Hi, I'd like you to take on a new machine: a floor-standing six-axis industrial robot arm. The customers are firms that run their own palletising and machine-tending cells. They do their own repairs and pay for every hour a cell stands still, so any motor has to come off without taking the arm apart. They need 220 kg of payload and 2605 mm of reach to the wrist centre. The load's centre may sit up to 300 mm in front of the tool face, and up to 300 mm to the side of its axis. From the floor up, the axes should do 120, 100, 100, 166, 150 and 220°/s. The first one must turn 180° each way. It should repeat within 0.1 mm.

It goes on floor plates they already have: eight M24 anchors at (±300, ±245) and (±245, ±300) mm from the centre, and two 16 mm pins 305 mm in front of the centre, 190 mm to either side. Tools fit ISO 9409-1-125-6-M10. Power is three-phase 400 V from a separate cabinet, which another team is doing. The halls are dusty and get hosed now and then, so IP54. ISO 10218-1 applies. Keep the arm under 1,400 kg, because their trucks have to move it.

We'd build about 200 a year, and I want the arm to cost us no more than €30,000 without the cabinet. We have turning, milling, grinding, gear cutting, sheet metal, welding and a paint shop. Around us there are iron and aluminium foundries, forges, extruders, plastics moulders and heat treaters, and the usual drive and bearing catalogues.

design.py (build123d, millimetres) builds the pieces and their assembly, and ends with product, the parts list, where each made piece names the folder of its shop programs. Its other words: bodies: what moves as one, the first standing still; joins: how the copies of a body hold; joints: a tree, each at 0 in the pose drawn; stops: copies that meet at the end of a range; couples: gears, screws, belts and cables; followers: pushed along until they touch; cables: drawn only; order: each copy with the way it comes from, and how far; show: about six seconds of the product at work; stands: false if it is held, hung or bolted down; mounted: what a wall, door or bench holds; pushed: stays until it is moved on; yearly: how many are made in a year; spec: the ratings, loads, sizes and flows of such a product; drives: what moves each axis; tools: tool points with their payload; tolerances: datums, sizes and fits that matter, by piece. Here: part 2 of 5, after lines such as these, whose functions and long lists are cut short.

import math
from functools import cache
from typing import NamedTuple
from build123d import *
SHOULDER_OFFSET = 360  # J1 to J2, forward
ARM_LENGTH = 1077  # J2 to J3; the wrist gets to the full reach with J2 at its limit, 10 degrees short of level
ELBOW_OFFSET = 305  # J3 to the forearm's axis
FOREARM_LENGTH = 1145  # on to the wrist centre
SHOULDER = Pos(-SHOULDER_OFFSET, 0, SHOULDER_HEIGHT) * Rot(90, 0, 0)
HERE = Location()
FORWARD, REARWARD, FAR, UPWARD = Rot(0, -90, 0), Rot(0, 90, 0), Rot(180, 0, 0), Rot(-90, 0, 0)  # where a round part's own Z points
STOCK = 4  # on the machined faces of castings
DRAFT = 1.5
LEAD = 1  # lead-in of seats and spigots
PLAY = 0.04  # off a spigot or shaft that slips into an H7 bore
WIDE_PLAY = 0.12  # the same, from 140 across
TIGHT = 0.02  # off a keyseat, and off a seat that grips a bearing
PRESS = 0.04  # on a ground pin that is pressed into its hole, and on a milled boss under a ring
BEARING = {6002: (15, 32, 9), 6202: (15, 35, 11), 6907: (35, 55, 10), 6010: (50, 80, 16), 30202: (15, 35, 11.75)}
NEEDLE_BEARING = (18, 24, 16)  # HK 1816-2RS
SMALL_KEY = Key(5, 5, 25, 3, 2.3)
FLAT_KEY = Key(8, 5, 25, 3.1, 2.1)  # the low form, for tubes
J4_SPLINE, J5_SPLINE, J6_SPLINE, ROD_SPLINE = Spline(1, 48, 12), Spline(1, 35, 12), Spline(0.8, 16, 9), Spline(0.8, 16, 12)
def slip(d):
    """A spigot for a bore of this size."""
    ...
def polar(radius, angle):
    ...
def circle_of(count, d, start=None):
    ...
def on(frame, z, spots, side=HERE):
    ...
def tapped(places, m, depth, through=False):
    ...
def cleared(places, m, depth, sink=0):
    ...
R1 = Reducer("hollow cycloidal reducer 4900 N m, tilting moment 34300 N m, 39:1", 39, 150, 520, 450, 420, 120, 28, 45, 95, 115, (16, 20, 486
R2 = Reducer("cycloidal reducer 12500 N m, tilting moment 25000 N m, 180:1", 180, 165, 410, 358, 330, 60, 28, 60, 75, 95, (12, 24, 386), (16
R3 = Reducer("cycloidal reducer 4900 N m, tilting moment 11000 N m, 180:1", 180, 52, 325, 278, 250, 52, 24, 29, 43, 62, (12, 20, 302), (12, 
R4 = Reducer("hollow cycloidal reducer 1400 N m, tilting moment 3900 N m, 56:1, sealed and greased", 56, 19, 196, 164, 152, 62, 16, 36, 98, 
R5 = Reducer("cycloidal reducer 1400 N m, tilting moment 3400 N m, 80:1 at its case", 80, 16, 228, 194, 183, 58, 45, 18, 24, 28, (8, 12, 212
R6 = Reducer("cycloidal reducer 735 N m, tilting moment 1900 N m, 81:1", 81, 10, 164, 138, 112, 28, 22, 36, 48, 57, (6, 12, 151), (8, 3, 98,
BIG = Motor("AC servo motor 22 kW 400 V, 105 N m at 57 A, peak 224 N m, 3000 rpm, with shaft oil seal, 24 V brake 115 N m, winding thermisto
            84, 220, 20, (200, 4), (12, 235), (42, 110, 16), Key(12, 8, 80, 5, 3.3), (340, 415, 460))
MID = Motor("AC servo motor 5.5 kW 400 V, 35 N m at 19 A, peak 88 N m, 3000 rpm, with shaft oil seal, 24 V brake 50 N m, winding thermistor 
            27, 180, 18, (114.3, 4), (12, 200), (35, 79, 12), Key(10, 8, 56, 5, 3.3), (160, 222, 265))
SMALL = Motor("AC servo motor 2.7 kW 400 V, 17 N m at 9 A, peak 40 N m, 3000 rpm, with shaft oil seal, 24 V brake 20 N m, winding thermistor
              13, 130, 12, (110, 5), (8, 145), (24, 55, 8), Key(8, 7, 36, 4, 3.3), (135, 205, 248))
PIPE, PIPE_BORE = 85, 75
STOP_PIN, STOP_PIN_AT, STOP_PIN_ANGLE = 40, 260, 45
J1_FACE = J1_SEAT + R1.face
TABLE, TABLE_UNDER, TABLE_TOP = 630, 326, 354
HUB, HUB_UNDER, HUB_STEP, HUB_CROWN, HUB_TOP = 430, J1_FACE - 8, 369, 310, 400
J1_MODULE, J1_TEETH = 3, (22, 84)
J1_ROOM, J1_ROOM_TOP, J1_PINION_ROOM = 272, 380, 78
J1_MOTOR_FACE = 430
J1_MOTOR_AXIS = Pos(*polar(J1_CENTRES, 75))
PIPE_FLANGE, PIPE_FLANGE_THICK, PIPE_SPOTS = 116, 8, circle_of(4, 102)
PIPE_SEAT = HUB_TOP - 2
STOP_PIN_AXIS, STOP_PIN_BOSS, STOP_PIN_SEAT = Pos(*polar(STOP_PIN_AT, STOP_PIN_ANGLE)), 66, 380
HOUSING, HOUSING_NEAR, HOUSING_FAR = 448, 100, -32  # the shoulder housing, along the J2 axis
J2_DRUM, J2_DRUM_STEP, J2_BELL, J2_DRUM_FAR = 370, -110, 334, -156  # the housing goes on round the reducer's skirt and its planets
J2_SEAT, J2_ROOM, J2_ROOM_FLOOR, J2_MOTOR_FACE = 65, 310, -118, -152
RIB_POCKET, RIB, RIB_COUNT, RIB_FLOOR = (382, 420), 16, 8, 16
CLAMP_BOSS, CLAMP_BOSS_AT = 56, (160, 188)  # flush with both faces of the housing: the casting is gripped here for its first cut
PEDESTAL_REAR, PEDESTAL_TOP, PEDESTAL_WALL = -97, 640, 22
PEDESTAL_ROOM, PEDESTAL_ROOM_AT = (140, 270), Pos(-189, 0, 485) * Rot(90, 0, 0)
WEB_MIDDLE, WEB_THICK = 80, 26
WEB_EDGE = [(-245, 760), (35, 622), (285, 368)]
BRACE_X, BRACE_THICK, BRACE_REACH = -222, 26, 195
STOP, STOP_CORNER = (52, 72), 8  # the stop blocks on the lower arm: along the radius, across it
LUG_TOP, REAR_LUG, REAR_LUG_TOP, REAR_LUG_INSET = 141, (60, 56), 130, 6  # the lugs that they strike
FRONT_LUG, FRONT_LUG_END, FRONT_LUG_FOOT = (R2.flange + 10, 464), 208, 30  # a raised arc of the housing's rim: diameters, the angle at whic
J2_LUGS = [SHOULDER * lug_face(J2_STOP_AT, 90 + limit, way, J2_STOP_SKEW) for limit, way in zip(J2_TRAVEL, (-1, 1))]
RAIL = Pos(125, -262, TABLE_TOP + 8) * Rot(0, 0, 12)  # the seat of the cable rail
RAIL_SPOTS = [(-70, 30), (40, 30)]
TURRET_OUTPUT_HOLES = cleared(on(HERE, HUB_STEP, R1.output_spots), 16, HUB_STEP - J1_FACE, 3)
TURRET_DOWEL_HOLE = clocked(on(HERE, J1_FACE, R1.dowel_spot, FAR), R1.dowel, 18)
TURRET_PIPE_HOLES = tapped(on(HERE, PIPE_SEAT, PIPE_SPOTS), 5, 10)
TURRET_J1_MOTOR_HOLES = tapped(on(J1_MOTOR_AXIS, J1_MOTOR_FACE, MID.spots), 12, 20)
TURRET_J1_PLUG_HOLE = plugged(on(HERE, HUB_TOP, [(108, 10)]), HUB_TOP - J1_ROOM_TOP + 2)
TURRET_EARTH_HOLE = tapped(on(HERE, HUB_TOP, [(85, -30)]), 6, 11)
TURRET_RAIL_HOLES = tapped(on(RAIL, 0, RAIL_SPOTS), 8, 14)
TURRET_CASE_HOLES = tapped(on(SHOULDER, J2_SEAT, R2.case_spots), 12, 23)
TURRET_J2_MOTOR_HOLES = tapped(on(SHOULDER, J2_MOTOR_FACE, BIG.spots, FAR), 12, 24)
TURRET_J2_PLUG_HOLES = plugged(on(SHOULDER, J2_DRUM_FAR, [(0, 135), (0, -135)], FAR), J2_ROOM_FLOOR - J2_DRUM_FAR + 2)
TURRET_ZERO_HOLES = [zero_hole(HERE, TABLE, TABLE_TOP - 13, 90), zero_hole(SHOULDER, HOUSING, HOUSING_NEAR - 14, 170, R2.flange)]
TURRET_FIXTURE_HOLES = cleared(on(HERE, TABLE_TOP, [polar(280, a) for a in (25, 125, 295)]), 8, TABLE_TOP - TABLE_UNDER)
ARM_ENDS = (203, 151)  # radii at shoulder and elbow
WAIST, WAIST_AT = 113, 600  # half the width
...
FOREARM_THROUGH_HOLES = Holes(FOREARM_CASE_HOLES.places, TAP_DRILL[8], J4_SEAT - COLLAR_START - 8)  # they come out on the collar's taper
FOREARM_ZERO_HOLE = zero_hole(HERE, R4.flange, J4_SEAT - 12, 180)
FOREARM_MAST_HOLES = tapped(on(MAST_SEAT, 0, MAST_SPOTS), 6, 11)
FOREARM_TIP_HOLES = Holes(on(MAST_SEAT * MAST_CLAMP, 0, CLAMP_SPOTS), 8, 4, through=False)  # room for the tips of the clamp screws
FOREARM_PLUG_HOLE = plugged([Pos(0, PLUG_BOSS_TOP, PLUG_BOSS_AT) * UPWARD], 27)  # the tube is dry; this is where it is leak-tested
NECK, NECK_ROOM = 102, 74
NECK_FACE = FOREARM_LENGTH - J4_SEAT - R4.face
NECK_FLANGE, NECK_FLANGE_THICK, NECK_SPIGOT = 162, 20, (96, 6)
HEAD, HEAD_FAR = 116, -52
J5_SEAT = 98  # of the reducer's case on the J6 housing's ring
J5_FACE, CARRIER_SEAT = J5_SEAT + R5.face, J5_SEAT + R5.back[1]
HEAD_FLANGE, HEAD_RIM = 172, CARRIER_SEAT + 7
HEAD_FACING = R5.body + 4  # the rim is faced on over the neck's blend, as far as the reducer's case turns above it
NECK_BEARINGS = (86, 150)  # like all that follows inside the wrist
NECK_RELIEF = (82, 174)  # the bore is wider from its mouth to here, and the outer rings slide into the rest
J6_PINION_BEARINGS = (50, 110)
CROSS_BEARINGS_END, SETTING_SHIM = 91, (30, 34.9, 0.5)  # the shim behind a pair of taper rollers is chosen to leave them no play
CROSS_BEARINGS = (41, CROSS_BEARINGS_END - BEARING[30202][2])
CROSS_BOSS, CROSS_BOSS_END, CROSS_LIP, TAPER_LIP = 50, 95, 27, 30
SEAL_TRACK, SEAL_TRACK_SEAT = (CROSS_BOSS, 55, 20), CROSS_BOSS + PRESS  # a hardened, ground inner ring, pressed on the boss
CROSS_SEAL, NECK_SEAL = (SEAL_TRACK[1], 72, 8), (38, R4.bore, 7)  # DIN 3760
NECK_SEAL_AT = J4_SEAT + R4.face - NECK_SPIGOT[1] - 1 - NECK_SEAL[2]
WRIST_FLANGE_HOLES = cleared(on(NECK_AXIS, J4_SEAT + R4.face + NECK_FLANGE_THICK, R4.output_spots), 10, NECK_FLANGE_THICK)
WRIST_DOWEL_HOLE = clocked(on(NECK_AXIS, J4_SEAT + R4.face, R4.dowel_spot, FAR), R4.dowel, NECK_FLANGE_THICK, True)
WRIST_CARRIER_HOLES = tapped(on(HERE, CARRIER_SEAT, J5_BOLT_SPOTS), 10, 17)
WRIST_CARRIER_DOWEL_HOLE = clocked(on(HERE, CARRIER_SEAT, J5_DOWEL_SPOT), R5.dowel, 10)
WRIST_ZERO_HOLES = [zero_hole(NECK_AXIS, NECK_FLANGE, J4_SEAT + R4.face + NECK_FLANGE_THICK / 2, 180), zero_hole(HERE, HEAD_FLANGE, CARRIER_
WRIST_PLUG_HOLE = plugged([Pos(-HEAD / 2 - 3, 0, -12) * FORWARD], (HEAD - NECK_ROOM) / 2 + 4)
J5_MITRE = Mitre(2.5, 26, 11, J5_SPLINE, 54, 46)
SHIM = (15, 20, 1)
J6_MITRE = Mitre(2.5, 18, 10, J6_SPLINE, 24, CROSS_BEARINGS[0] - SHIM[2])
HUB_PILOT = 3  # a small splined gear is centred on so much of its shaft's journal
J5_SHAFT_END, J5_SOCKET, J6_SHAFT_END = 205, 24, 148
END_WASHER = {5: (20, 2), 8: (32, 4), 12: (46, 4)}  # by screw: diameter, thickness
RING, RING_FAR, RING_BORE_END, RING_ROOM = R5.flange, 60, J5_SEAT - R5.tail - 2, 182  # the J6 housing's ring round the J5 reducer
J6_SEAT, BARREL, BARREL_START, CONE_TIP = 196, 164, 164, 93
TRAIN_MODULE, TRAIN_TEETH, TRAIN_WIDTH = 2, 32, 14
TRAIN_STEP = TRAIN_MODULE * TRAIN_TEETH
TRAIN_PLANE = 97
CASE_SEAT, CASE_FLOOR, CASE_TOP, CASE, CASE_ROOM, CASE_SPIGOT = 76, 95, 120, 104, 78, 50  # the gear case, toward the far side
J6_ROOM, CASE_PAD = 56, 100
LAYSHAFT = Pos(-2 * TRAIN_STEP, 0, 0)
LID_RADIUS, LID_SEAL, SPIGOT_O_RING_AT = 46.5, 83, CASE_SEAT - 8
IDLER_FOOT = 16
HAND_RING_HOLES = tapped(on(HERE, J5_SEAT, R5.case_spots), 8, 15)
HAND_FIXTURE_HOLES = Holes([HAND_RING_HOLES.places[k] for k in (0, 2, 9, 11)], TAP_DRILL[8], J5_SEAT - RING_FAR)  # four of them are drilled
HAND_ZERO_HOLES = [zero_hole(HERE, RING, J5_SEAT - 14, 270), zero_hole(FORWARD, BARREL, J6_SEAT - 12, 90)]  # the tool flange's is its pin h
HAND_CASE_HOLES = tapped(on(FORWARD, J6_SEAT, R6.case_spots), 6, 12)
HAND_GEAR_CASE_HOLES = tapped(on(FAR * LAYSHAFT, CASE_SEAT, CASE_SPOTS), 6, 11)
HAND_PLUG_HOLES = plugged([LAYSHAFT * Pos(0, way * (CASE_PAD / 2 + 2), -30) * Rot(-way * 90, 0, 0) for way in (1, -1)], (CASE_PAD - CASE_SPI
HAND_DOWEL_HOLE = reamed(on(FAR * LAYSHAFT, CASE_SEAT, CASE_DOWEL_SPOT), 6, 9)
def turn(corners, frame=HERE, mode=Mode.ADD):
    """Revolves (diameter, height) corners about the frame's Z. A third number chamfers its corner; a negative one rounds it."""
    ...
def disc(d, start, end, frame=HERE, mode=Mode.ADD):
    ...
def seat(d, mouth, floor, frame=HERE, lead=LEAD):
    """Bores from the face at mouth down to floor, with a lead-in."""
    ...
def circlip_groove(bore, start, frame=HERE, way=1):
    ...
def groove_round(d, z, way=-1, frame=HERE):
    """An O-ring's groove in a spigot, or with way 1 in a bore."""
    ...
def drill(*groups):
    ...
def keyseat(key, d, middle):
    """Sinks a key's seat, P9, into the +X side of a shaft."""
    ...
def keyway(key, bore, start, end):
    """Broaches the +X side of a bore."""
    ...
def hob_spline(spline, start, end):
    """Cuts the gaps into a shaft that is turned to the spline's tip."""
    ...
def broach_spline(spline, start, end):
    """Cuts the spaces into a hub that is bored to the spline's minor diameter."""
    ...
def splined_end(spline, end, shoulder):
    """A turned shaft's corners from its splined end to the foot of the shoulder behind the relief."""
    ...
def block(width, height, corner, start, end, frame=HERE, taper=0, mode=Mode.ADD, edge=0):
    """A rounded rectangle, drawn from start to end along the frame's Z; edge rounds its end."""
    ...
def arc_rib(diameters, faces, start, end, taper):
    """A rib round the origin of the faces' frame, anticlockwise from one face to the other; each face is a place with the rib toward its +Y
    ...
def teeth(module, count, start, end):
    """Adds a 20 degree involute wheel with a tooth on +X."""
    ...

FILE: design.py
def web(edge, foot, middle, thick, plane, rounded=0):
    """A wall that stands on foot and thins upward; edge is its outline in the plane."""
    top = max(z for _, z in edge)
    lean = (top - foot) * math.tan(math.radians(1.1))
    with BuildPart() as wall:
        with BuildSketch(plane.offset(middle)):
            with BuildLine():
                ThreePointArc(*edge)
                Polyline(edge[-1], (edge[-1][0] + 2, foot), (edge[0][0], foot), edge[0])
            make_face()
        extrude(amount=thick, both=True)
        with BuildSketch(Plane(plane.offset(middle).origin, plane.z_dir, -plane.x_dir)):
            Polygon((-thick / 2, foot), (thick / 2, foot), (thick / 2 - lean, top), (lean - thick / 2, top), align=None)
        extrude(amount=TABLE, both=True, mode=Mode.INTERSECT)
        if rounded:
            fillet(wall.faces().filter_by(GeomType.CYLINDER)[0].edges().sort_by(SortBy.LENGTH)[-2:], rounded)
    return wall.part


@cache
def turret_casting():
    with BuildPart() as pocket:  # all the pockets between the ribs
        with BuildSketch(Plane.XY.offset(HOUSING_FAR)) as sector:
            Circle(RIB_POCKET[1] / 2)
            Circle(RIB_POCKET[0] / 2, mode=Mode.SUBTRACT)
            with PolarLocations(0, RIB_COUNT):
                Rectangle(HOUSING, RIB, align=(Align.MIN, Align.CENTER), mode=Mode.SUBTRACT)
            fillet(sector.vertices(), 7)
        extrude(amount=RIB_FLOOR - HOUSING_FAR, taper=3)

    with BuildPart() as pedestal:  # open toward the motor's side
        with BuildSketch(Plane.XZ.offset(HOUSING_FAR + 8)) as outline:
            Polygon((PEDESTAL_REAR, TABLE_TOP - 6), (PEDESTAL_REAR - 6, PEDESTAL_TOP), (-SHOULDER_OFFSET + 150, PEDESTAL_TOP + 80),
                    (-SHOULDER_OFFSET - 40, TABLE_TOP + 20), (-285, TABLE_TOP - 6), align=None)
            fillet(outline.vertices().sort_by(Axis.X)[-2], 60)
        extrude(amount=HOUSING_NEAR - HOUSING_FAR - 8)
        block(*PEDESTAL_ROOM, 12, HOUSING_FAR, HOUSING_NEAR - PEDESTAL_WALL, PEDESTAL_ROOM_AT, mode=Mode.SUBTRACT, edge=8)

    with BuildPart() as turret:
        # the table, with the hub that takes the J1 reducer's output
        turn([(0, HUB_UNDER - STOCK), (HUB + 16, HUB_UNDER - STOCK), (HUB + 24, TABLE_UNDER), (TABLE - 2, TABLE_UNDER, -4), (TABLE, TABLE_TOP - 8),
              (TABLE - 1, TABLE_TOP, -4), (HUB + 14, TABLE_TOP, -6), (HUB + 10, HUB_STEP, -4), (HUB_CROWN + 8, HUB_STEP, -8), (HUB_CROWN, HUB_TOP, -8), (0, HUB_TOP)])
        block(MID.square + 10, MID.square + 10, 20, TABLE_TOP - 4, J1_MOTOR_FACE + STOCK, J1_MOTOR_AXIS, 3)
        fillet(turret.edges(Select.NEW), 4)
        for x, y in RAIL_SPOTS:
            turn([(0, -12), (38, -12), (32, 0), (0, 0)], RAIL * Pos(x, y))
            fillet(turret.edges(Select.NEW), 3)
        turn([(0, TABLE_TOP - 4), (STOP_PIN_BOSS + 4, TABLE_TOP - 4), (STOP_PIN_BOSS, STOP_PIN_SEAT + 2), (0, STOP_PIN_SEAT + 2)], STOP_PIN_AXIS)

        # the shoulder housing on its pedestal, braced by a long web and a short one
        turn([(0, HOUSING_FAR), (HOUSING - 6, HOUSING_FAR, -4), (HOUSING, J2_SEAT), (HOUSING - 2, HOUSING_NEAR, -5), (0, HOUSING_NEAR)], SHOULDER)
        add(pedestal.part)
        add(web(WEB_EDGE, TABLE_TOP - 4, WEB_MIDDLE, WEB_THICK, Plane.XZ, 4))
        add(web([(0, 600), (110, 472), (BRACE_REACH, TABLE_TOP + 6)], TABLE_TOP - 4, BRACE_X, BRACE_THICK, Plane.YZ))
        fillet(turret.edges(Select.NEW), 5)
        disc(CLAMP_BOSS, HOUSING_FAR, HOUSING_NEAR, SHOULDER * Pos(*CLAMP_BOSS_AT))
        turn([(0, J2_DRUM_FAR), (J2_BELL - 3, J2_DRUM_FAR, -6), (J2_BELL, J2_DRUM_STEP, -3), (J2_DRUM, J2_DRUM_STEP, -4), (J2_DRUM, 0), (0, 0)], SHOULDER)
        block(*REAR_LUG, 5, WEB_MIDDLE, REAR_LUG_TOP, J2_LUGS[0] * Pos(REAR_LUG_INSET, REAR_LUG[1] / 2))
        add(SHOULDER * arc_rib(FRONT_LUG, (SHOULDER.inverse() * J2_LUGS[1], Rot(0, 0, FRONT_LUG_END + 180)), FRONT_LUG_FOOT, LUG_TOP, 0))

        # rooms for the J2 reducer and the J1 gears
        skirt_end = J2_SEAT - R2.tail - R2.skirt - 4
        turn([(0, HOUSING_NEAR), (R2.flange + 10, HOUSING_NEAR), (R2.flange + 7, J2_SEAT + STOCK), (R2.body - 2 * STOCK, J2_SEAT + STOCK),
              (R2.body - 3 * STOCK, J2_SEAT - R2.tail - 2), (R2.body - 3 * STOCK - 2, skirt_end, -3), (J2_ROOM, skirt_end, -4), (J2_ROOM - 2, J2_ROOM_FLOOR, -6), (R2.bore + 14, J2_ROOM_FLOOR),
              (R2.bore + 12, J2_DRUM_FAR), (0, J2_DRUM_FAR)], SHOULDER, Mode.SUBTRACT)
        add(SHOULDER * pocket.part, mode=Mode.SUBTRACT)
        turn([(0, HUB_UNDER - STOCK), (R1.output - 2 * STOCK, HUB_UNDER - STOCK), (R1.output - 3 * STOCK, J1_FACE - STOCK, -3), (J1_ROOM + 4, J1_FACE - STOCK),
              (J1_ROOM, J1_ROOM_TOP, -5), (0, J1_ROOM_TOP)], mode=Mode.SUBTRACT)
        turn([(0, HUB_UNDER - STOCK), (J1_PINION_ROOM + 5, HUB_UNDER - STOCK), (J1_PINION_ROOM, J1_ROOM_TOP + 6, -5), (0, J1_ROOM_TOP + 6)], J1_MOTOR_AXIS, Mode.SUBTRACT)
    return turret.part


def motor_pad(motor, skin, face, frame=HERE):
    """Mills the square on which a motor's flange seats."""
    block(motor.square + 6, motor.square + 6, 12, skin, face, frame, mode=Mode.SUBTRACT)


def make_turret():
    with BuildPart() as turret:
        add(turret_casting())
        split(bisect_by=Plane.XY.offset(HUB_UNDER))
        seat(R1.output, HUB_UNDER, J1_FACE)
        disc(PIPE_FLANGE + 2, PIPE_SEAT, HUB_TOP + 1, mode=Mode.SUBTRACT)
        seat(PIPE, PIPE_SEAT, J1_ROOM_TOP - 1)
        block(MID.square + 10, MID.square + 10, 10, J1_MOTOR_FACE, J1_MOTOR_FACE + STOCK, J1_MOTOR_AXIS, mode=Mode.SUBTRACT)
        seat(MID.spigot[0], J1_MOTOR_FACE, J1_MOTOR_FACE - 6, J1_MOTOR_AXIS)
        disc(J1_PINION_ROOM - 2, J1_ROOM_TOP, J1_MOTOR_FACE, J1_MOTOR_AXIS, Mode.SUBTRACT)
        disc(STOP_PIN_BOSS + 6, STOP_PIN_SEAT, STOP_PIN_SEAT + STOCK, STOP_PIN_AXIS, Mode.SUBTRACT)
        seat(STOP_PIN, STOP_PIN_SEAT, TABLE_UNDER - 1, STOP_PIN_AXIS)
        disc(R2.flange + 4, J2_SEAT, J2_SEAT + STOCK, SHOULDER, Mode.SUBTRACT)
        seat(R2.body, J2_SEAT, J2_SEAT - R2.tail - 1, SHOULDER)
        motor_pad(BIG, J2_DRUM_FAR, J2_MOTOR_FACE, SHOULDER)
        seat(BIG.spigot[0], J2_MOTOR_FACE, J2_MOTOR_FACE + 6, SHOULDER)
        drill(TURRET_OUTPUT_HOLES, TURRET_DOWEL_HOLE, TURRET_PIPE_HOLES, TURRET_J1_MOTOR_HOLES, TURRET_J1_PLUG_HOLE, TURRET_EARTH_HOLE, TURRET_RAIL_HOLES,
              TURRET_CASE_HOLES, TURRET_J2_MOTOR_HOLES, TURRET_J2_PLUG_HOLES, TURRET_FIXTURE_HOLES, *TURRET_ZERO_HOLES)
    return turret.part


def arm_blank(inset, back, edge, at_hubs=None):
    """The lower arm's waisted, crowned body, inset from its outer skin; its sides may be inset further at the hubs."""
    waist, ends = WAIST - inset, [radius - (at_hubs or inset) for radius in ARM_ENDS]
    with BuildPart() as blank:
        with BuildSketch(Plane.XY.offset(ARM_PARTING)) as outline:
            with BuildLine():
                for x, radius, way in ((0, ends[0], -1), (ARM_LENGTH, ends[1], 1)):
                    flank = ((x - WAIST_AT) ** 2 + waist**2 - radius**2) / (2 * (radius - waist))
                    u, v, _ = Vector(WAIST_AT - x, waist + flank).normalized() * radius
                    ThreePointArc((x + u, v), (x + way * radius, 0), (x + u, -v))
                    for side in (1, -1):
                        TangentArc((WAIST_AT, side * waist), (x + u, side * v), tangent=(way, 0))
            make_face()
        extrude(outline.sketch, CROWN_TOP + 5 - ARM_PARTING, taper=DRAFT)
        extrude(outline.sketch, back - ARM_PARTING, taper=DRAFT)
        with Locations(Pos(CROWN_AT, 0, CROWN_TOP - CROWN_RADIUS) * Rot(90, 0, 0)):
            Cylinder(CROWN_RADIUS - inset, 3 * ARM_ENDS[0], mode=Mode.INTERSECT)
        face = blank.faces().filter_by(GeomType.CYLINDER).sort_by(SortBy.AREA)[-1]
        fillet(face.edges() + blank.faces().sort_by(Axis.Z)[0].edges(), edge)
    return blank.part


@cache
def arm_casting():
    with BuildPart() as room:
        add(arm_blank(ARM_WALL, ARM_BACK + ARM_WALL, ROOM_CORNER, HUB_FLANK))
        for frame, d in zip((HERE, ARM_TIP), RECESS):
            disc(d + 2 * ARM_WALL + 2, ARM_RING, CROWN_TOP, frame, Mode.SUBTRACT)
        for j, place in STOP_SEATS.items():
            block(STOP[0] + 36, STOP[1] + 26, STOP_WALL_CORNERS[j], STOP_POCKET, STOP_POCKET - STOP_WALL, place, mode=Mode.SUBTRACT, edge=4)

    with BuildPart() as arm:
        add(arm_blank(0, ARM_BACK, 6))
        for frame, radius in zip((HERE, ARM_TIP), ARM_ENDS):
            turn([(0, ARM_RING - STOCK), (2 * radius - 20, ARM_RING - STOCK), (2 * radius - 17, ARM_BACK + 1), (0, ARM_BACK + 1)], frame)
        for x, holes in zip(PAD_AT, ARM_PAD_HOLES):
            with BuildSketch(Plane.XY.offset(holes.places[0].position.Z - 8)):
                with Locations((x, 0)):
                    SlotOverall(PAD[0] + 4, PAD[1] + 4, rotation=90)
            extrude(amount=8, taper=15)
        add(room.part, mode=Mode.SUBTRACT)
        floor = RECESS_FLOOR + STOCK
        for frame, d, way in zip((HERE, ARM_TIP), RECESS, (REARWARD, FORWARD)):
            turn([(0, floor), (d - 12, floor, -14), (d + 4, CROWN_TOP), (0, CROWN_TOP)], frame, Mode.SUBTRACT)
            block(MOUTH[1], MOUTH[0], 24, d / 2 - 30, d / 2 + 30, frame * Pos(0, 0, floor + 1 + MOUTH[1] / 2) * way, mode=Mode.SUBTRACT)
        for frame, unit, relief in zip((HERE, ARM_TIP), (R2, R3), RELIEF):
            turn([(0, ARM_RING - STOCK), (unit.output - 2 * STOCK, ARM_RING - STOCK), (unit.output - 3 * STOCK, ARM_SEAT - STOCK, -3), (relief, ARM_SEAT - STOCK),
                  (relief - 8, ARM_SEAT + RELIEF_DEPTH, -6), (0, ARM_SEAT + RELIEF_DEPTH)], frame, Mode.SUBTRACT)
    return arm.part


def make_lower_arm():
    with BuildPart() as arm:
        add(arm_casting())
        split(bisect_by=Plane.XY.offset(ARM_RING))
        for frame, unit, d in zip((HERE, ARM_TIP), (R2, R3), FLOOR_SPOT):
            seat(unit.output, ARM_RING, ARM_SEAT, frame)
            disc(d, RECESS_FLOOR, RECESS_FLOOR + STOCK, frame, Mode.SUBTRACT)
        for place in STOP_SEATS.values():
            block(STOP[0] + STOP_PLAY, STOP[1] + STOP_PLAY, STOP_CORNER, 0, STOP_POCKET + 1, place, mode=Mode.SUBTRACT)
        drill(ARM_J2_HOLES, ARM_J3_HOLES, ARM_J2_DOWEL_HOLE, ARM_J3_DOWEL_HOLE, ARM_COVER_HOLES, *ARM_BRACKET_HOLES, *ARM_PAD_HOLES, ARM_DRAIN_HOLES, *ARM_STOP_HOLES, *ARM_ZERO_HOLES)
    return arm.part


def mirrored_outline(half):
    """An outline across the forearm's axis, from the rounded corners of its one half."""
    corners = [*half, *[(-x, y, r) for x, y, r in reversed(half)]]
    with BuildSketch() as outline:
        Polygon(*[c[:2] for c in reversed(corners)], align=None)
        for x, y, radius in corners:
            fillet(outline.vertices().sort_by_distance((x, y, 0))[0], radius)
    return outline.sketch


@cache
def elbow_casting():
    top, radius, back = ELBOW_OFFSET - 20, CHEEK / 2, GEARBOX_REAR + STOCK
    knee, heel = (-GEARBOX_FRONT, CHEEK_KNEE), (-back - 8, top - 8)
    chin, nape = (math.degrees(math.atan2(y, x) + way * math.acos(radius / math.hypot(x, y))) for (x, y), way in ((knee, 1), (heel, -1)))
    throat = math.degrees(math.acos(heel[0] / radius))
    with BuildPart() as elbow:
        # the cheek round the J3 reducer, with a deep wall along its front and a gusset at its back
        for start, end in ((nape, CHEEK_NEAR), (throat, FRONT_WALL_FAR)):
            with BuildSketch(Plane.XY.offset(ELBOW_PARTING)) as cheek:
                with BuildLine():
                    Polyline(polar(radius, start), heel, (heel[0], top), (-GEARBOX_FRONT, top), knee, polar(radius, chin))
                    ThreePointArc(polar(radius, chin), polar(radius, -45), polar(radius, start))
                make_face()
                fillet(cheek.vertices().sort_by_distance((*knee, 0))[0], 40)
            extrude(amount=end - ELBOW_PARTING, taper=DRAFT)
        with BuildSketch(Plane.XY.offset(FRONT_WALL_FAR)):
            inside, under = FRONT_WALL + 3 - GEARBOX_FRONT, ELBOW_OFFSET - GEARBOX_UNDER + 20
            Polygon((inside, under), (inside, CHEEK_KNEE), polar(radius - 14, chin - 14), polar(J3_BARREL / 2 - 8, chin - 8), polar(J3_BARREL / 2 - 8, chin + 24),
                    polar(CHEEK, chin + 24), (CHEEK, -CHEEK), (CHEEK, CHEEK), (-radius / 2, CHEEK), (-radius / 2, under), align=None)
        extrude(amount=CHEEK_FAR - FRONT_WALL_FAR, taper=DRAFT, mode=Mode.SUBTRACT)
        with BuildSketch(Plane.YZ):  # the wall runs out toward the chin
            Polygon((CHEEK_KNEE + 10, FRONT_WALL_FAR), (-CHEEK, FRONT_WALL_FAR), (-CHEEK, CHEEK_FAR - 12), (-40, CHEEK_FAR - 12), align=None)
        extrude(amount=CHEEK, both=True, mode=Mode.SUBTRACT)
        turn([(0, CHEEK_FAR + 1), (J3_BARREL, CHEEK_FAR + 1), (J3_BARREL - 4, J3_ROOM_FLOOR + 4, -10), (J3_ROOM + 36, J3_MOTOR_FACE - STOCK, -4), (0, J3_MOTOR_FACE - STOCK)])
        fillet(elbow.edges(Select.NEW), 4)
        add(arc_rib(J3_ARC, [face * Pos(0, J3_LUG[1] / 2) for face in J3_LUGS], ELBOW_PARTING, LUG_TOP - 1, DRAFT))
        for face in J3_LUGS:
            block(*J3_LUG, 5, ELBOW_PARTING, LUG_TOP, face * Pos(0, J3_LUG[1] / 2 - 0.8), DRAFT)

        # the wrist gearbox, with pads for the forearm and the motor plate
        with BuildSketch(Plane(NOSE).offset(back)) as gearbox:
            side = GEARBOX_SIDE
            Polygon((side, GEARBOX_TOP), (-side, GEARBOX_TOP - 2 * side * math.tan(math.radians(DRAFT))), (-side, -24), (-92, 4 - GEARBOX_UNDER), (ELBOW_PARTING - 6, -GEARBOX_UNDER), (side, -24), align=None)
            fillet(gearbox.vertices(), GEARBOX_CORNER)
        extrude(amount=GEARBOX_FRONT - 4 - back)
        extrude(NOSE * Pos(0, 0, back) * mirrored_outline(MOTOR_PLATE_PAD), -2 * STOCK)
        disc(ROOT - 2, GEARBOX_FRONT - 10, ROOT_FACE + STOCK, NOSE)
        fillet(elbow.edges(Select.NEW), 3)
        block(*SCOOP[2:4], 26, CHEEK_NEAR + 16, CHEEK_NEAR - SCOOP[4], Pos(*SCOOP[:2]), 8, Mode.SUBTRACT, 8)

        # rooms for the J3 reducer and the wrist gears
        turn([(0, LUG_TOP + 1), (R3.flange + 10, LUG_TOP + 1), (R3.flange + 6, J3_SEAT + STOCK), (R3.body - 2 * STOCK, J3_SEAT + STOCK),
              (R3.body - 3 * STOCK, J3_SEAT - R3.tail - 2), (J3_ROOM + 4, J3_SEAT - R3.tail - 2, -4), (J3_ROOM, J3_ROOM_FLOOR, -4), (R3.bore + 14, J3_ROOM_FLOOR),
              (R3.bore + 12, J3_MOTOR_FACE - STOCK), (0, J3_MOTOR_FACE - STOCK)], mode=Mode.SUBTRACT)
        with BuildSketch(Plane(NOSE).offset(GEARBOX_REAR - STOCK)):
            Circle(GEAR_ROOM / 2)
            with Locations(*WRIST_MOTOR_AT.values()):
                Circle(PINION_ROOM / 2)
        extrude(amount=GEAR_ROOM_FRONT - GEARBOX_REAR + STOCK, mode=Mode.SUBTRACT)
        extrude(NOSE * Pos(0, 0, GEAR_CHAMBER_REAR) * mirrored_outline(GEAR_CHAMBER), GEAR_ROOM_FRONT - GEAR_CHAMBER_REAR, mode=Mode.SUBTRACT)
        disc(ROOT_SPIGOT - 2 * STOCK, GEAR_ROOM_FRONT - 1, ROOT_FACE + STOCK, NOSE, Mode.SUBTRACT)
    return elbow.part


def make_elbow_housing():
    with BuildPart() as elbow:
        add(elbow_casting())
        split(bisect_by=Plane(NOSE).offset(ROOT_FACE), keep=Keep.BOTTOM)
        seat(ROOT_SPIGOT, ROOT_FACE, GEAR_ROOM_FRONT - 2, NOSE)
        extrude(NOSE * Pos(0, 0, GEARBOX_REAR) * mirrored_outline(MOTOR_PLATE_PAD), -STOCK, mode=Mode.SUBTRACT)
        disc(R3.flange + 4, J3_SEAT, J3_SEAT + STOCK, mode=Mode.SUBTRACT)
        seat(R3.body, J3_SEAT, J3_SEAT - R3.tail - 1)
        motor_pad(MID, J3_MOTOR_FACE - STOCK, J3_MOTOR_FACE)
        seat(MID.spigot[0], J3_MOTOR_FACE, J3_MOTOR_FACE + 6)
        drill(ELBOW_CASE_HOLES, ELBOW_MOTOR_HOLES, ELBOW_PLUG_HOLES, ELBOW_ROOT_HOLES, ELBOW_FIXTURE_HOLES, ELBOW_ROOT_DOWEL_HOLE,
              ELBOW_PLATE_HOLES, ELBOW_PLATE_DOWEL_HOLES, ELBOW_SADDLE_HOLES, ELBOW_GEAR_PLUG_HOLES, ELBOW_EARTH_HOLE, ELBOW_PILOT_HOLE, ELBOW_ZERO_HOLE)
    return elbow.part

@cache
def forearm_casting():
    back, skirt_end = ROOT_FACE + ROOT_THICK, J4_SEAT + R4.back[1] - 3
    with BuildPart() as forearm:
        turn([(ROOT_BORE, ROOT_BOSS_END - STOCK), (ROOT_SPIGOT + 2 * STOCK, ROOT_BOSS_END - STOCK), (ROOT_SPIGOT + 2 * STOCK, ROOT_FACE - STOCK), (ROOT, ROOT_FACE - STOCK),
              (ROOT, back + STOCK), (FLARE + 6, back + STOCK), (TUBE[0] + 20, back + 34, -60), (TUBE[0], FLARE_END, -250), (TUBE[1], COLLAR_START - 8, -12),
              (R4.flange, COLLAR_START + 26, -8), (R4.flange, J4_SEAT + STOCK), (R4.body - 2 * STOCK, J4_SEAT + STOCK), (R4.body - 2 * STOCK, J4_SEAT - R4.tail - 2), (R4.body - 16, skirt_end, -4),
              (TUBE_BORE, COLLAR_START - 4, -12), (TUBE_BORE, FLARE_END - 20), (FLARE_BORE, back - 6, -14), (ROOT_BORE, ROOT_SEAL_AT + ROOT_SEAL[2] + 7, -3)])
        block(*MAST_PAD, 10, -26, 0, MAST_SEAT, 4, edge=2)
        fillet(forearm.edges(Select.NEW), 6)
        for at, top in ((PLUG_BOSS_AT, PLUG_BOSS_TOP), (REAR_BOSS_AT, REAR_BOSS_TOP)):
            turn([(0, -19), (35, -19), (28, 0, -2), (0, 0)], Pos(0, top, at) * UPWARD)
            fillet(forearm.edges(Select.NEW), 5)
    return forearm.part


def make_forearm():
    back, big = ROOT_FACE + ROOT_THICK, ROOT + 10
    with BuildPart() as forearm:
        add(forearm_casting())
        turn([(0, ROOT_BOSS_END), (slip(ROOT_SPIGOT), ROOT_BOSS_END, LEAD), (slip(ROOT_SPIGOT), ROOT_FACE), (big, ROOT_FACE), (big, back), (FLARE, back),
              (FLARE, J4_SEAT), (0, J4_SEAT)], mode=Mode.INTERSECT)
        seat(BEARING[6010][1], ROOT_BOSS_END, J4_BEARING_AT + BEARING[6010][2])
        seat(ROOT_SEAL[1], J4_BEARING_AT + BEARING[6010][2], ROOT_SEAL_AT + ROOT_SEAL[2], lead=0.5)
        circlip_groove(80, J4_BEARING_AT, way=-1)
        groove_round(slip(ROOT_SPIGOT), ROOT_O_RING_AT)
        seat(R4.body, J4_SEAT, J4_SEAT - R4.tail - 1)
        drill(FOREARM_ROOT_HOLES, FOREARM_DOWEL_HOLE, FOREARM_CASE_HOLES, FOREARM_THROUGH_HOLES, FOREARM_MAST_HOLES, FOREARM_TIP_HOLES, FOREARM_PLUG_HOLE, FOREARM_ZERO_HOLE)
    return forearm.part


@cache
def wrist_casting():
    neck_start, end = NECK_FACE - NECK_FLANGE_THICK, NECK_FACE + NECK_SPIGOT[1] + STOCK
    with BuildPart() as wrist:
        turn([(0, HEAD_RIM + STOCK), (HEAD_FLANGE, HEAD_RIM + STOCK), (HEAD_FLANGE, CARRIER_SEAT - 18, -4), (HEAD + 6, CARRIER_SEAT - 34, -12), (HEAD, -30, -20), (HEAD - 24, HEAD_FAR + 3, -10),
              (CROSS_BOSS + 2 * STOCK, HEAD_FAR), (CROSS_BOSS + 2 * STOCK, -CROSS_BOSS_END - STOCK), (0, -CROSS_BOSS_END - STOCK)], Rot(0, 0, 180))
        turn([(0, 10), (NECK - 8, 10), (NECK - 2, 70), (NECK, neck_start - 22, -30), (NECK + 8, neck_start - STOCK), (NECK_FLANGE, neck_start - STOCK), (NECK_FLANGE, NECK_FACE + STOCK),
              (NECK_SPIGOT[0] + 2 * STOCK, NECK_FACE + STOCK), (NECK_SPIGOT[0] + 2 * STOCK, end), (0, end)], REARWARD)
        fillet(wrist.edges(Select.NEW), 8)
        disc(NECK_ROOM, 0, end, REARWARD, Mode.SUBTRACT)
        turn([(0, HEAD_RIM + STOCK), (R5.back[0] - 2 * STOCK, HEAD_RIM + STOCK), (R5.back[0] - 3 * STOCK, CARRIER_SEAT + STOCK), (NECK_ROOM + 8, CARRIER_SEAT + STOCK),
              (NECK_ROOM + 4, -NECK_ROOM / 2 - 1, -10), (0, -NECK_ROOM / 2 - 1)], mode=Mode.SUBTRACT)
    return wrist.part


def make_wrist_body():
    neck_start, end, big = NECK_FACE - NECK_FLANGE_THICK, NECK_FACE + NECK_SPIGOT[1], NECK_FLANGE + 10
    with BuildPart() as wrist:
        add(wrist_casting())
        turn([(0, end), (NECK_SPIGOT[0] - PLAY, end, 0.5), (NECK_SPIGOT[0] - PLAY, NECK_FACE), (big, NECK_FACE), (big, end + 10), (0, end + 10)], REARWARD, Mode.SUBTRACT)
        turn([(NECK + 6, neck_start), (big, neck_start), (big, neck_start - 10), (NECK + 6, neck_start - 10)], REARWARD, Mode.SUBTRACT)
        seat(NECK_RELIEF[0], end, NECK_RELIEF[1], REARWARD)
        seat(BEARING[6010][1], NECK_RELIEF[1], NECK_BEARINGS[0], REARWARD)
        circlip_groove(80, NECK_BEARINGS[1] + BEARING[6010][2], REARWARD)
        disc(HEAD_FACING, HEAD_RIM, HEAD_RIM + STOCK + 4, mode=Mode.SUBTRACT)
        seat(R5.back[0], HEAD_RIM, CARRIER_SEAT)
        track, shoulder = SEAL_TRACK_SEAT, CROSS_BOSS_END - SEAL_TRACK[2]
        turn([(0, CROSS_BOSS_END), (track, CROSS_BOSS_END, LEAD), (track, shoulder), (HEAD, shoulder), (HEAD, CROSS_BOSS_END + 10), (0, CROSS_BOSS_END + 10)], FAR, Mode.SUBTRACT)
        cross_bore(FAR)
        drill(WRIST_FLANGE_HOLES, WRIST_DOWEL_HOLE, WRIST_CARRIER_HOLES, WRIST_CARRIER_DOWEL_HOLE, WRIST_PLUG_HOLE, *WRIST_ZERO_HOLES)
    return wrist.part


def cross_bore(frame):
    """The seat of a bevel shaft's two taper roller bearings, with a lip at one end and a shim and a circlip at the other."""
    seat(BEARING[30202][1], CROSS_BOSS_END, CROSS_BEARINGS[0], frame, 0.5)
    circlip_groove(35, CROSS_BEARINGS_END + SETTING_SHIM[2], frame)
    disc(TAPER_LIP, 30, CROSS_BEARINGS[0], frame, Mode.SUBTRACT)


HAND_CHEEK = [(170, 62, 10, 79), (140, 77, 26, 89), (105, 90, 48, 95), (56, 98, 62, 96)]  # forward of J5, half height, far and near face


@cache
def hand_casting():
    with BuildPart() as hand:
        # the cheek flows from the ring into the barrel
        for ahead, half, far, near in HAND_CHEEK:
            with BuildSketch(Plane(FORWARD).offset(ahead)) as section:
                Polygon((far, 0), (far + 3, half), (near - 3, half), (near, 0), (near - 3, -half), (far + 3, -half), align=None)
                fillet([v for v in section.vertices() if abs(v.Y) > 1], 10)
        loft()
        turn([(0, RING_FAR), (RING - 4, RING_FAR + 3, -4), (RING, J5_SEAT - 20), (RING, J5_SEAT + STOCK), (0, J5_SEAT + STOCK)])
        turn([(0, CONE_TIP - 1), (76, CONE_TIP + 2, -10), (BARREL - 22, BARREL_START - 4, -10), (BARREL, BARREL_START + 6, -6), (BARREL, J6_SEAT + STOCK), (0, J6_SEAT + STOCK)], FORWARD)
        turn([(0, 0), (CASE_PAD + 6, 0), (CASE_PAD, CASE_SEAT + STOCK), (0, CASE_SEAT + STOCK)], FAR * LAYSHAFT)
        turn([(0, -BARREL), (RING_ROOM - 2, -BARREL), (RING_ROOM + 2, RING_BORE_END), (R5.body - 2 * STOCK, J5_SEAT + STOCK), (0, J5_SEAT + STOCK)], mode=Mode.SUBTRACT)
        skirt_end = J6_SEAT + R6.back[1] - 3
        turn([(0, J6_SEAT + STOCK), (R6.body - 2 * STOCK, J6_SEAT + STOCK), (R6.body - 3 * STOCK, J6_SEAT - R6.tail - 2), (R6.body - 17, skirt_end, -3), (J6_ROOM + 6, skirt_end - 2, -4),
              (J6_ROOM, 2 * TRAIN_STEP - J6_ROOM / 2 + 1, -10), (0, 2 * TRAIN_STEP - J6_ROOM / 2 + 1)], FORWARD, Mode.SUBTRACT)
    return hand.part


def make_j6_housing():
    with BuildPart() as hand:
        add(hand_casting())
        split(bisect_by=Plane.XY.offset(J5_SEAT), keep=Keep.BOTTOM)
        split(bisect_by=Plane(FORWARD).offset(J6_SEAT), keep=Keep.BOTTOM)
        seat(R5.body, J5_SEAT, RING_BORE_END)
        seat(R6.body, J6_SEAT, J6_SEAT - R6.tail - 1, FORWARD)
        disc(CASE + 3, CASE_SEAT, BARREL, FAR * LAYSHAFT, Mode.SUBTRACT)
        seat(CASE_SPIGOT, CASE_SEAT, 12, FAR * LAYSHAFT)
        groove_round(CASE_SPIGOT, SPIGOT_O_RING_AT, 1, FAR * LAYSHAFT)
        drill(HAND_RING_HOLES, HAND_FIXTURE_HOLES, HAND_CASE_HOLES, HAND_GEAR_CASE_HOLES, HAND_DOWEL_HOLE, HAND_PLUG_HOLES, *HAND_ZERO_HOLES)
    return hand.part


def set_screw_hole(hub, key, bore, z, m):
    """The tapped hole over a hub's keyway."""
    return tapped([Pos(hub / 2, 0, z) * REARWARD], m, hub / 2 - bore / 2 - key.in_hub + 1, True)


def end_holes(*ends):
    """Holes for the screws that hold gears on a shaft: each end is a height and the way it faces."""
    return [tapped([Pos(0, 0, z) * side], 5, 12) for z, side in ends]


SHAFT_SHOULDER = 8  # on a motor's shaft, from its flange
J1_GEAR_UNDER, J1_GEAR_WIDTH, J1_GEAR_WEB = J1_FACE + 20, 26, 12
J1_SLEEVE_SPIGOT, J1_GEAR_SPOTS = 110, circle_of(6, 138)
J1_GEAR_HOLES = cleared(on(HERE, J1_GEAR_WEB, J1_GEAR_SPOTS), 8, J1_GEAR_WEB)
PINION_END = {1: J1_MOTOR_FACE - J1_GEAR_UNDER, **{j: GEAR_PLANE[j] - WRIST_MOTOR_FACE + GEAR_WIDTH / 2 + 2 for j in GEAR_PLANE}}


PILOT_HUB, PILOT_BEARING_AT, PILOT_WASHER_SEAT = 46, PINION_END[4] + 2, PINION_END[4] - 12  # the J4 pinion reaches far from its motor, and has a bearing in its nose
PILOT_HUB_END = PILOT_BEARING_AT + BEARING[6202][2]


def pinion(motor, module, count, end, width, hub):
    bore = motor.shaft[0]
    with BuildPart() as gear:
        teeth(module, count, end - width, end)
        turn([(0, SHAFT_SHOULDER), (hub, SHAFT_SHOULDER, 0.5), (hub, end - width), (0, end - width)])
        turn([(0, SHAFT_SHOULDER), (bore + 1, SHAFT_SHOULDER), (bore, SHAFT_SHOULDER + 0.5), (bore, end - 0.5), (bore + 1, end), (0, end)], mode=Mode.SUBTRACT)
        keyway(motor.key, bore, SHAFT_SHOULDER, end)
    return gear.part


def make_j1_pinion():
    return pinion(MID, J1_MODULE, J1_TEETH[0], PINION_END[1], J1_GEAR_WIDTH + 2, 54)


def make_j4_pinion():
    with BuildPart() as gear:
        add(pinion(SMALL, WRIST_MODULE, WRIST_TEETH[4][0], PINION_END[4], GEAR_WIDTH + 4, 40))
        turn([(0, PINION_END[4]), (PILOT_HUB, PINION_END[4]), (PILOT_HUB, PILOT_HUB_END, 0.5), (0, PILOT_HUB_END)])
        seat(BEARING[6202][1] - TIGHT, PILOT_HUB_END, PILOT_BEARING_AT, lead=0.5)
        disc(END_WASHER[8][0] + 0.5, PILOT_WASHER_SEAT, PILOT_BEARING_AT, mode=Mode.SUBTRACT)
    return gear.part


PILOT_JOURNAL, PILOT_TIP = 15 - PLAY / 2, WRIST_MOTOR_FACE + PILOT_BEARING_AT + 0.5


def make_pilot_pin():
    foot, under = PILOT_FOOT + PRESS, ROOT_FACE - PILOT_HEAD[1]
    with BuildPart() as pin:
        turn([(0, PILOT_TIP), (PILOT_JOURNAL, PILOT_TIP, LEAD), (PILOT_JOURNAL, GEAR_ROOM_FRONT - 2), (foot, GEAR_ROOM_FRONT), (foot, under), (PILOT_HEAD[0], under), (PILOT_HEAD[0], ROOT_FACE - 0.5, 0.5), (0, ROOT_FACE - 0.5)])
    return pin.part


def make_j5_pinion():
    return pinion(SMALL, WRIST_MODULE, WRIST_TEETH[5][0], PINION_END[5], GEAR_WIDTH + 4, 40)


def make_j6_pinion():
    return pinion(SMALL, WRIST_MODULE, WRIST_TEETH[6][0], PINION_END[6], GEAR_WIDTH + 4, 40)


def make_j1_centre_gear():
    rim = J1_MODULE * J1_TEETH[1] - 36
    with BuildPart() as gear:
        teeth(J1_MODULE, J1_TEETH[1], 0, J1_GEAR_WIDTH)
        turn([(0, 0), (J1_SLEEVE_SPIGOT + 2, 0), (J1_SLEEVE_SPIGOT, LEAD), (J1_SLEEVE_SPIGOT, J1_GEAR_WEB), (rim, J1_GEAR_WEB, -3), (rim, J1_GEAR_WIDTH), (0, J1_GEAR_WIDTH)], mode=Mode.SUBTRACT)
        drill(J1_GEAR_HOLES)
    return gear.part


# Along the forearm, in its own frame: the outer tube drives J4, the middle tube J5 and the rod J6.
J4_TUBE, J5_TUBE, J6_ROD = (ROOT_SEAL[0], 40), (NECK_SEAL[0], 22), NEEDLE_BEARING[0]  # stock sizes
J5_BEARING_AT = 181
J4_GEAR_BACK, J4_HUB, J4_KEY_AT = 177, 70, 207.5
J5_HUB, J5_KEY_AT, J5_SET_SCREW_AT = 54, 165, 171
J5_GEAR_NOSE = 42  # it bears on the 6907's inner ring, and turns inside the lugs of the DIN 472 circlip
J6_GEAR_FRONT, J6_KEY_AT = 148, 134
J4_TUBE_ENDS, J4_SPLINE_LENGTH = (193, J4_SEAT + 18), 24
J4_LAND, J4_LAND_START, J4_O_RING_AT = 52, J4_SEAT + R4.back[1] - 2, J4_SEAT - 28  # where the tube is centred and sealed in the reducer's input
J4_SEAL_LEAD = 6  # the taper behind the land, which opens the root seal's lip as the tube goes in
J5_TUBE_ENDS, J5_SPLINE_LENGTH = (GEAR_PLANE[5] - GEAR_WIDTH / 2, FOREARM_LENGTH - J5_SHAFT_END + J5_SOCKET + 2), J5_SOCKET + 4
J6_ROD_ENDS, J6_ROD_NOSE = (ROD_BEARING_AT + 0.5, FOREARM_LENGTH - J6_SHAFT_END - 2), 25
TRACK_GRIND = 0.1  # off a tube, where a lip seal runs on a hardened, ground track
J4_TRACK, J5_TRACK = (J4_BEARING_AT + BEARING[6010][2], ROOT_SEAL_AT + 16), (NECK_SEAL_AT - 8, J5_TUBE_ENDS[1] - J5_SPLINE_LENGTH - J5_SPLINE.run_out)
NEEDLE_BEARINGS_AT = (J5_TUBE_ENDS[0], J5_TUBE_ENDS[1] - NEEDLE_BEARING[2])  # they carry the rod, and their seals shut the J5 tube at both ends
J4_SET_SCREW = set_screw_hole(J4_HUB, FLAT_KEY, 50, J4_KEY_AT, 6)
J5_SET_SCREW = set_screw_hole(J5_HUB, FLAT_KEY, 35, J5_SET_SCREW_AT, 5)
BEARING_FIT = 0.01  # k5, on a shaft under an inner ring
SMALL_JOURNAL = 15 + BEARING_FIT


def make_j4_gear():
    front, bearing_end = GEAR_PLANE[4] + GEAR_WIDTH / 2, J5_BEARING_AT + BEARING[6907][2]
    with BuildPart() as gear:
        teeth(WRIST_MODULE, WRIST_TEETH[4][1], J4_GEAR_BACK, front)
        turn([(0, front), (J4_HUB, front), (J4_HUB, J4_BEARING_AT - 4, 0.5), (60, J4_BEARING_AT - 4), (60, J4_BEARING_AT), (0, J4_BEARING_AT)])
        seat(50, J4_BEARING_AT, bearing_end, lead=0.5)
        seat(BEARING[6907][1], J4_GEAR_BACK, bearing_end, lead=0.5)
        circlip_groove(55, J5_BEARING_AT, way=-1)
        keyway(FLAT_KEY, 50, bearing_end, J4_BEARING_AT)
        drill(J4_SET_SCREW)
    return gear.part


def make_j5_gear():
    back, front = GEAR_PLANE[5] - GEAR_WIDTH / 2, GEAR_PLANE[5] + GEAR_WIDTH / 2
    with BuildPart() as gear:
        teeth(WRIST_MODULE, WRIST_TEETH[5][1], back, front)
        turn([(0, front), (J5_HUB, front), (J5_HUB, J4_GEAR_BACK - 1, 0.5), (J5_GEAR_NOSE, J4_GEAR_BACK - 1), (J5_GEAR_NOSE, J5_BEARING_AT), (0, J5_BEARING_AT)])
        seat(35, J5_BEARING_AT, back, lead=0.5)
        keyway(FLAT_KEY, 35, back, J5_BEARING_AT)
        drill(J5_SET_SCREW)
    return gear.part


def make_j6_gear():
    hub_start = ROD_BEARING_AT + BEARING[6002][2] + SHIM[2]
    with BuildPart() as gear:
        teeth(WRIST_MODULE, WRIST_TEETH[6][1], GEAR_PLANE[6] - GEAR_WIDTH / 2, J6_GEAR_FRONT)
        turn([(0, hub_start), (26, hub_start, 0.5), (26, J6_GEAR_FRONT), (0, J6_GEAR_FRONT)])
        turn([(0, hub_start), (16, hub_start), (15, hub_start + 0.5), (15, J6_GEAR_FRONT - 0.5), (16, J6_GEAR_FRONT), (0, J6_GEAR_FRONT)], mode=Mode.SUBTRACT)
        keyway(SMALL_KEY, 15, hub_start, J6_GEAR_FRONT)
    return gear.part


TRAIN_HUB_START, TRAIN_END, IDLER_BEARING_AT = CROSS_BEARINGS_END + SHIM[2], TRAIN_PLANE + TRAIN_WIDTH, TRAIN_PLANE + 3
TRAIN_HUB = SHIM[1] + 1  # it bears on the shim ring, and turns inside the lugs of the DIN 472 circlip


def make_train_gear():
    with BuildPart() as gear:
        teeth(TRAIN_MODULE, TRAIN_TEETH, TRAIN_PLANE, TRAIN_END)
        turn([(0, TRAIN_HUB_START), (TRAIN_HUB, TRAIN_HUB_START, 0.5), (TRAIN_HUB, TRAIN_END), (0, TRAIN_END)])
        disc(J6_SPLINE.minor, TRAIN_HUB_START, TRAIN_END, mode=Mode.SUBTRACT)
        seat(15, TRAIN_HUB_START, TRAIN_HUB_START + HUB_PILOT + 1, lead=0.5)
        broach_spline(J6_SPLINE, TRAIN_HUB_START, TRAIN_END)
    return gear.part


def make_idler_gear():
    with BuildPart() as gear:
        teeth(TRAIN_MODULE, TRAIN_TEETH, TRAIN_PLANE, TRAIN_END)
        seat(BEARING[6002][1] - TIGHT, TRAIN_PLANE, IDLER_BEARING_AT + BEARING[6002][2], lead=0.5)
        disc(CROSS_LIP, TRAIN_PLANE, TRAIN_END, mode=Mode.SUBTRACT)
        circlip_groove(32, IDLER_BEARING_AT, way=-1)
    return gear.part


IDLER_PIN_END = IDLER_BEARING_AT + BEARING[6002][2] - 0.5
IDLER_PIN_HOLES = end_holes((IDLER_PIN_END, HERE))


def make_idler_pin():
    foot, journal = IDLER_FOOT + PRESS, PILOT_JOURNAL
    with BuildPart() as pin:
        turn([(0, CASE_SEAT + 1), (foot, CASE_SEAT + 1, LEAD), (foot, CASE_FLOOR), (20, CASE_FLOOR), (20, IDLER_BEARING_AT), (journal, IDLER_BEARING_AT), (journal, IDLER_PIN_END, 0.5), (0, IDLER_PIN_END)])
        drill(*IDLER_PIN_HOLES)
    return pin.part


def make_j4_tube():
    (start, end), shoulder, track = J4_TUBE_ENDS, J4_TRACK[0], J4_TUBE[0] - TRACK_GRIND
    land_end = end - J4_SPLINE_LENGTH - J4_SPLINE.run_out
    with BuildPart() as tube:
        turn([(J4_TUBE[1], end), *splined_end(J4_SPLINE, end, land_end), (J4_LAND - WIDE_PLAY, land_end, 0.5), (J4_LAND - WIDE_PLAY, J4_LAND_START), (J4_TUBE[0], J4_LAND_START - J4_SEAL_LEAD),
              (J4_TUBE[0], J4_TRACK[1]), (track, J4_TRACK[1]), (track, shoulder), (50 + BEARING_FIT, shoulder), (50 + BEARING_FIT, J4_BEARING_AT - 0.5), (50 - PLAY / 2, J4_BEARING_AT - 1),
              (50 - PLAY / 2, start, LEAD), (J4_TUBE[1], start)])
        groove_round(J4_LAND - WIDE_PLAY, J4_O_RING_AT)
        hob_spline(J4_SPLINE, end - J4_SPLINE_LENGTH, end)
        keyseat(FLAT_KEY, 50, J4_KEY_AT)
    return tube.part


def make_j5_tube():
    (start, end), shoulder, track = J5_TUBE_ENDS, J5_BEARING_AT + BEARING[6907][2], J5_TUBE[0] - TRACK_GRIND
    with BuildPart() as tube:
        turn([(J5_TUBE[1], end), *splined_end(J5_SPLINE, end, J5_TRACK[1]), (track, J5_TRACK[1]), (track, J5_TRACK[0]), (J5_TUBE[0], J5_TRACK[0]), (J5_TUBE[0], shoulder),
              (35 + BEARING_FIT, shoulder), (35 + BEARING_FIT, J5_BEARING_AT - 0.5), (35 - PLAY / 2, J5_BEARING_AT - 1), (35 - PLAY / 2, start, LEAD), (J5_TUBE[1], start)])
        for mouth, way in ((start, 1), (end, -1)):
            seat(NEEDLE_BEARING[1] - TIGHT, mouth, mouth + way * NEEDLE_BEARING[2], lead=0.5)
        hob_spline(J5_SPLINE, end - J5_SPLINE_LENGTH, end)
        keyseat(FLAT_KEY, 35, J5_KEY_AT)
    return tube.part


J6_ROD_HOLES = end_holes((J6_ROD_ENDS[0], FAR))


def make_j6_rod():
    start, end = J6_ROD_ENDS
    with BuildPart() as rod:
        turn([(0, end), *splined_end(ROD_SPLINE, end, end - J6_ROD_NOSE), (J6_ROD, end - J6_ROD_NOSE, LEAD), (J6_ROD, J6_GEAR_FRONT, 0.5), (15, J6_GEAR_FRONT), (15, start, 0.5), (0, start)])
        hob_spline(ROD_SPLINE, end - J6_ROD_NOSE + ROD_SPLINE.run_out, end)
        keyseat(SMALL_KEY, 15, J6_KEY_AT)
        drill(*J6_ROD_HOLES)
    return rod.part


J5_SHAFT_START, SOCKET_UNDERCUT = J5_MITRE.front + 0.5, (38.5, 5)  # the undercut takes the broach's chips: diameter, width


def make_j5_pinion_shaft():
    journal, width, socket = 50 + BEARING_FIT, BEARING[6010][2], J5_SHAFT_END - J5_SOCKET
    with BuildPart() as shaft:
        turn([(CROSS_LIP, J5_SHAFT_START), *splined_end(J5_SPLINE, J5_SHAFT_START, J5_MITRE.back), (40, J5_MITRE.back), (40, J5_MITRE.back + 1), (48, J5_MITRE.back + 8), (48, NECK_BEARINGS[0] - 2), (journal, NECK_BEARINGS[0] - 1),
              (journal, NECK_BEARINGS[0] + width), (58, NECK_BEARINGS[0] + width), (58, NECK_BEARINGS[1]), (journal, NECK_BEARINGS[1]), (journal, NECK_BEARINGS[1] + width + 1),
              (48, NECK_BEARINGS[1] + width + 2), (48, J5_SHAFT_END, 0.5), (CROSS_LIP, J5_SHAFT_END)])
        seat(BEARING[6202][1], J5_SHAFT_END, J6_PINION_BEARINGS[0], lead=2)
        circlip_groove(35, J6_PINION_BEARINGS[1] + BEARING[6202][2])
        disc(SOCKET_UNDERCUT[0], socket - SOCKET_UNDERCUT[1], socket, mode=Mode.SUBTRACT)
        hob_spline(J5_SPLINE, J5_SHAFT_START, J5_MITRE.back - J5_SPLINE.run_out)
        broach_spline(J5_SPLINE, socket, J5_SHAFT_END)
    return shaft.part


SMALL_SHAFT_START, MITRE_JOURNAL_START, TRAIN_JOURNAL_END = J6_MITRE.front + 0.5, J6_MITRE.back - HUB_PILOT, TRAIN_HUB_START + HUB_PILOT
J6_JOURNAL_END = J6_PINION_BEARINGS[1] + BEARING[6202][2] + 1
J6_PINION_SHAFT_HOLES = end_holes((SMALL_SHAFT_START, FAR))
BEVEL_SHAFT_HOLES = end_holes((SMALL_SHAFT_START, FAR), (TRAIN_END - 0.5, HERE))


def make_j6_pinion_shaft():
    front, rear, width, d = *J6_PINION_BEARINGS, BEARING[6202][2], SMALL_JOURNAL
    with BuildPart() as shaft:
        turn([(0, SMALL_SHAFT_START), *splined_end(J6_SPLINE, SMALL_SHAFT_START, MITRE_JOURNAL_START), (d, MITRE_JOURNAL_START), (d, front + width), (20, front + width), (20, rear), (d, rear),
              (d, J6_JOURNAL_END), *splined_end(J6_SPLINE, J6_SHAFT_END, J6_JOURNAL_END)[::-1], (0, J6_SHAFT_END)])
        hob_spline(J6_SPLINE, SMALL_SHAFT_START, MITRE_JOURNAL_START - J6_SPLINE.run_out)
        hob_spline(J6_SPLINE, J6_JOURNAL_END + J6_SPLINE.run_out, J6_SHAFT_END)
        drill(*J6_PINION_SHAFT_HOLES)
    return shaft.part


SLEEVE, SLEEVE_ENDS = 22, (J6_JOURNAL_END + 0.5, FOREARM_LENGTH - J6_ROD_ENDS[1] + J6_ROD_NOSE - 0.5)


def make_coupling_sleeve():
    """It joins the rod to the J6 pinion shaft, and floats between their shoulders."""
    start, end = SLEEVE_ENDS
    with BuildPart() as sleeve:
        disc(SLEEVE, start, end)
        for mouth in (start, end):
            seat(J6_SPLINE.minor, mouth, (start + end) / 2, lead=1.5)
        broach_spline(J6_SPLINE, start, end)
    return sleeve.part


def make_bevel_spacer():
    with BuildPart() as spacer:
        turn([(15.1, J6_MITRE.back), (20, J6_MITRE.back), (20, J6_PINION_BEARINGS[0]), (15.1, J6_PINION_BEARINGS[0])])
    return spacer.part


NECK_SPACER = (74, BEARING[6010][1] - 0.2)  # between the outer rings of the neck's two bearings


def make_neck_spacer():
    start, end = NECK_BEARINGS[0] + BEARING[6010][2], NECK_BEARINGS[1]
    with BuildPart() as spacer:
        turn([(NECK_SPACER[0], start), (NECK_SPACER[1], start, 0.5), (NECK_SPACER[1], end, 0.5), (NECK_SPACER[0], end)])
    return spacer.part


def make_bevel_shaft():
    collar, d, end = CROSS_BEARINGS[0] + BEARING[30202][2], SMALL_JOURNAL, TRAIN_END - 0.5
    with BuildPart() as shaft:
        turn([(0, SMALL_SHAFT_START), *splined_end(J6_SPLINE, SMALL_SHAFT_START, MITRE_JOURNAL_START), (d, MITRE_JOURNAL_START), (d, collar), (20, collar), (20, CROSS_BEARINGS[1]), (d, CROSS_BEARINGS[1]),
              (d, TRAIN_JOURNAL_END), *splined_end(J6_SPLINE, end, TRAIN_JOURNAL_END)[::-1], (0, end)])
        hob_spline(J6_SPLINE, SMALL_SHAFT_START, MITRE_JOURNAL_START - J6_SPLINE.run_out)
        hob_spline(J6_SPLINE, TRAIN_JOURNAL_END + J6_SPLINE.run_out, end)
        drill(*BEVEL_SHAFT_HOLES)
    return shaft.part
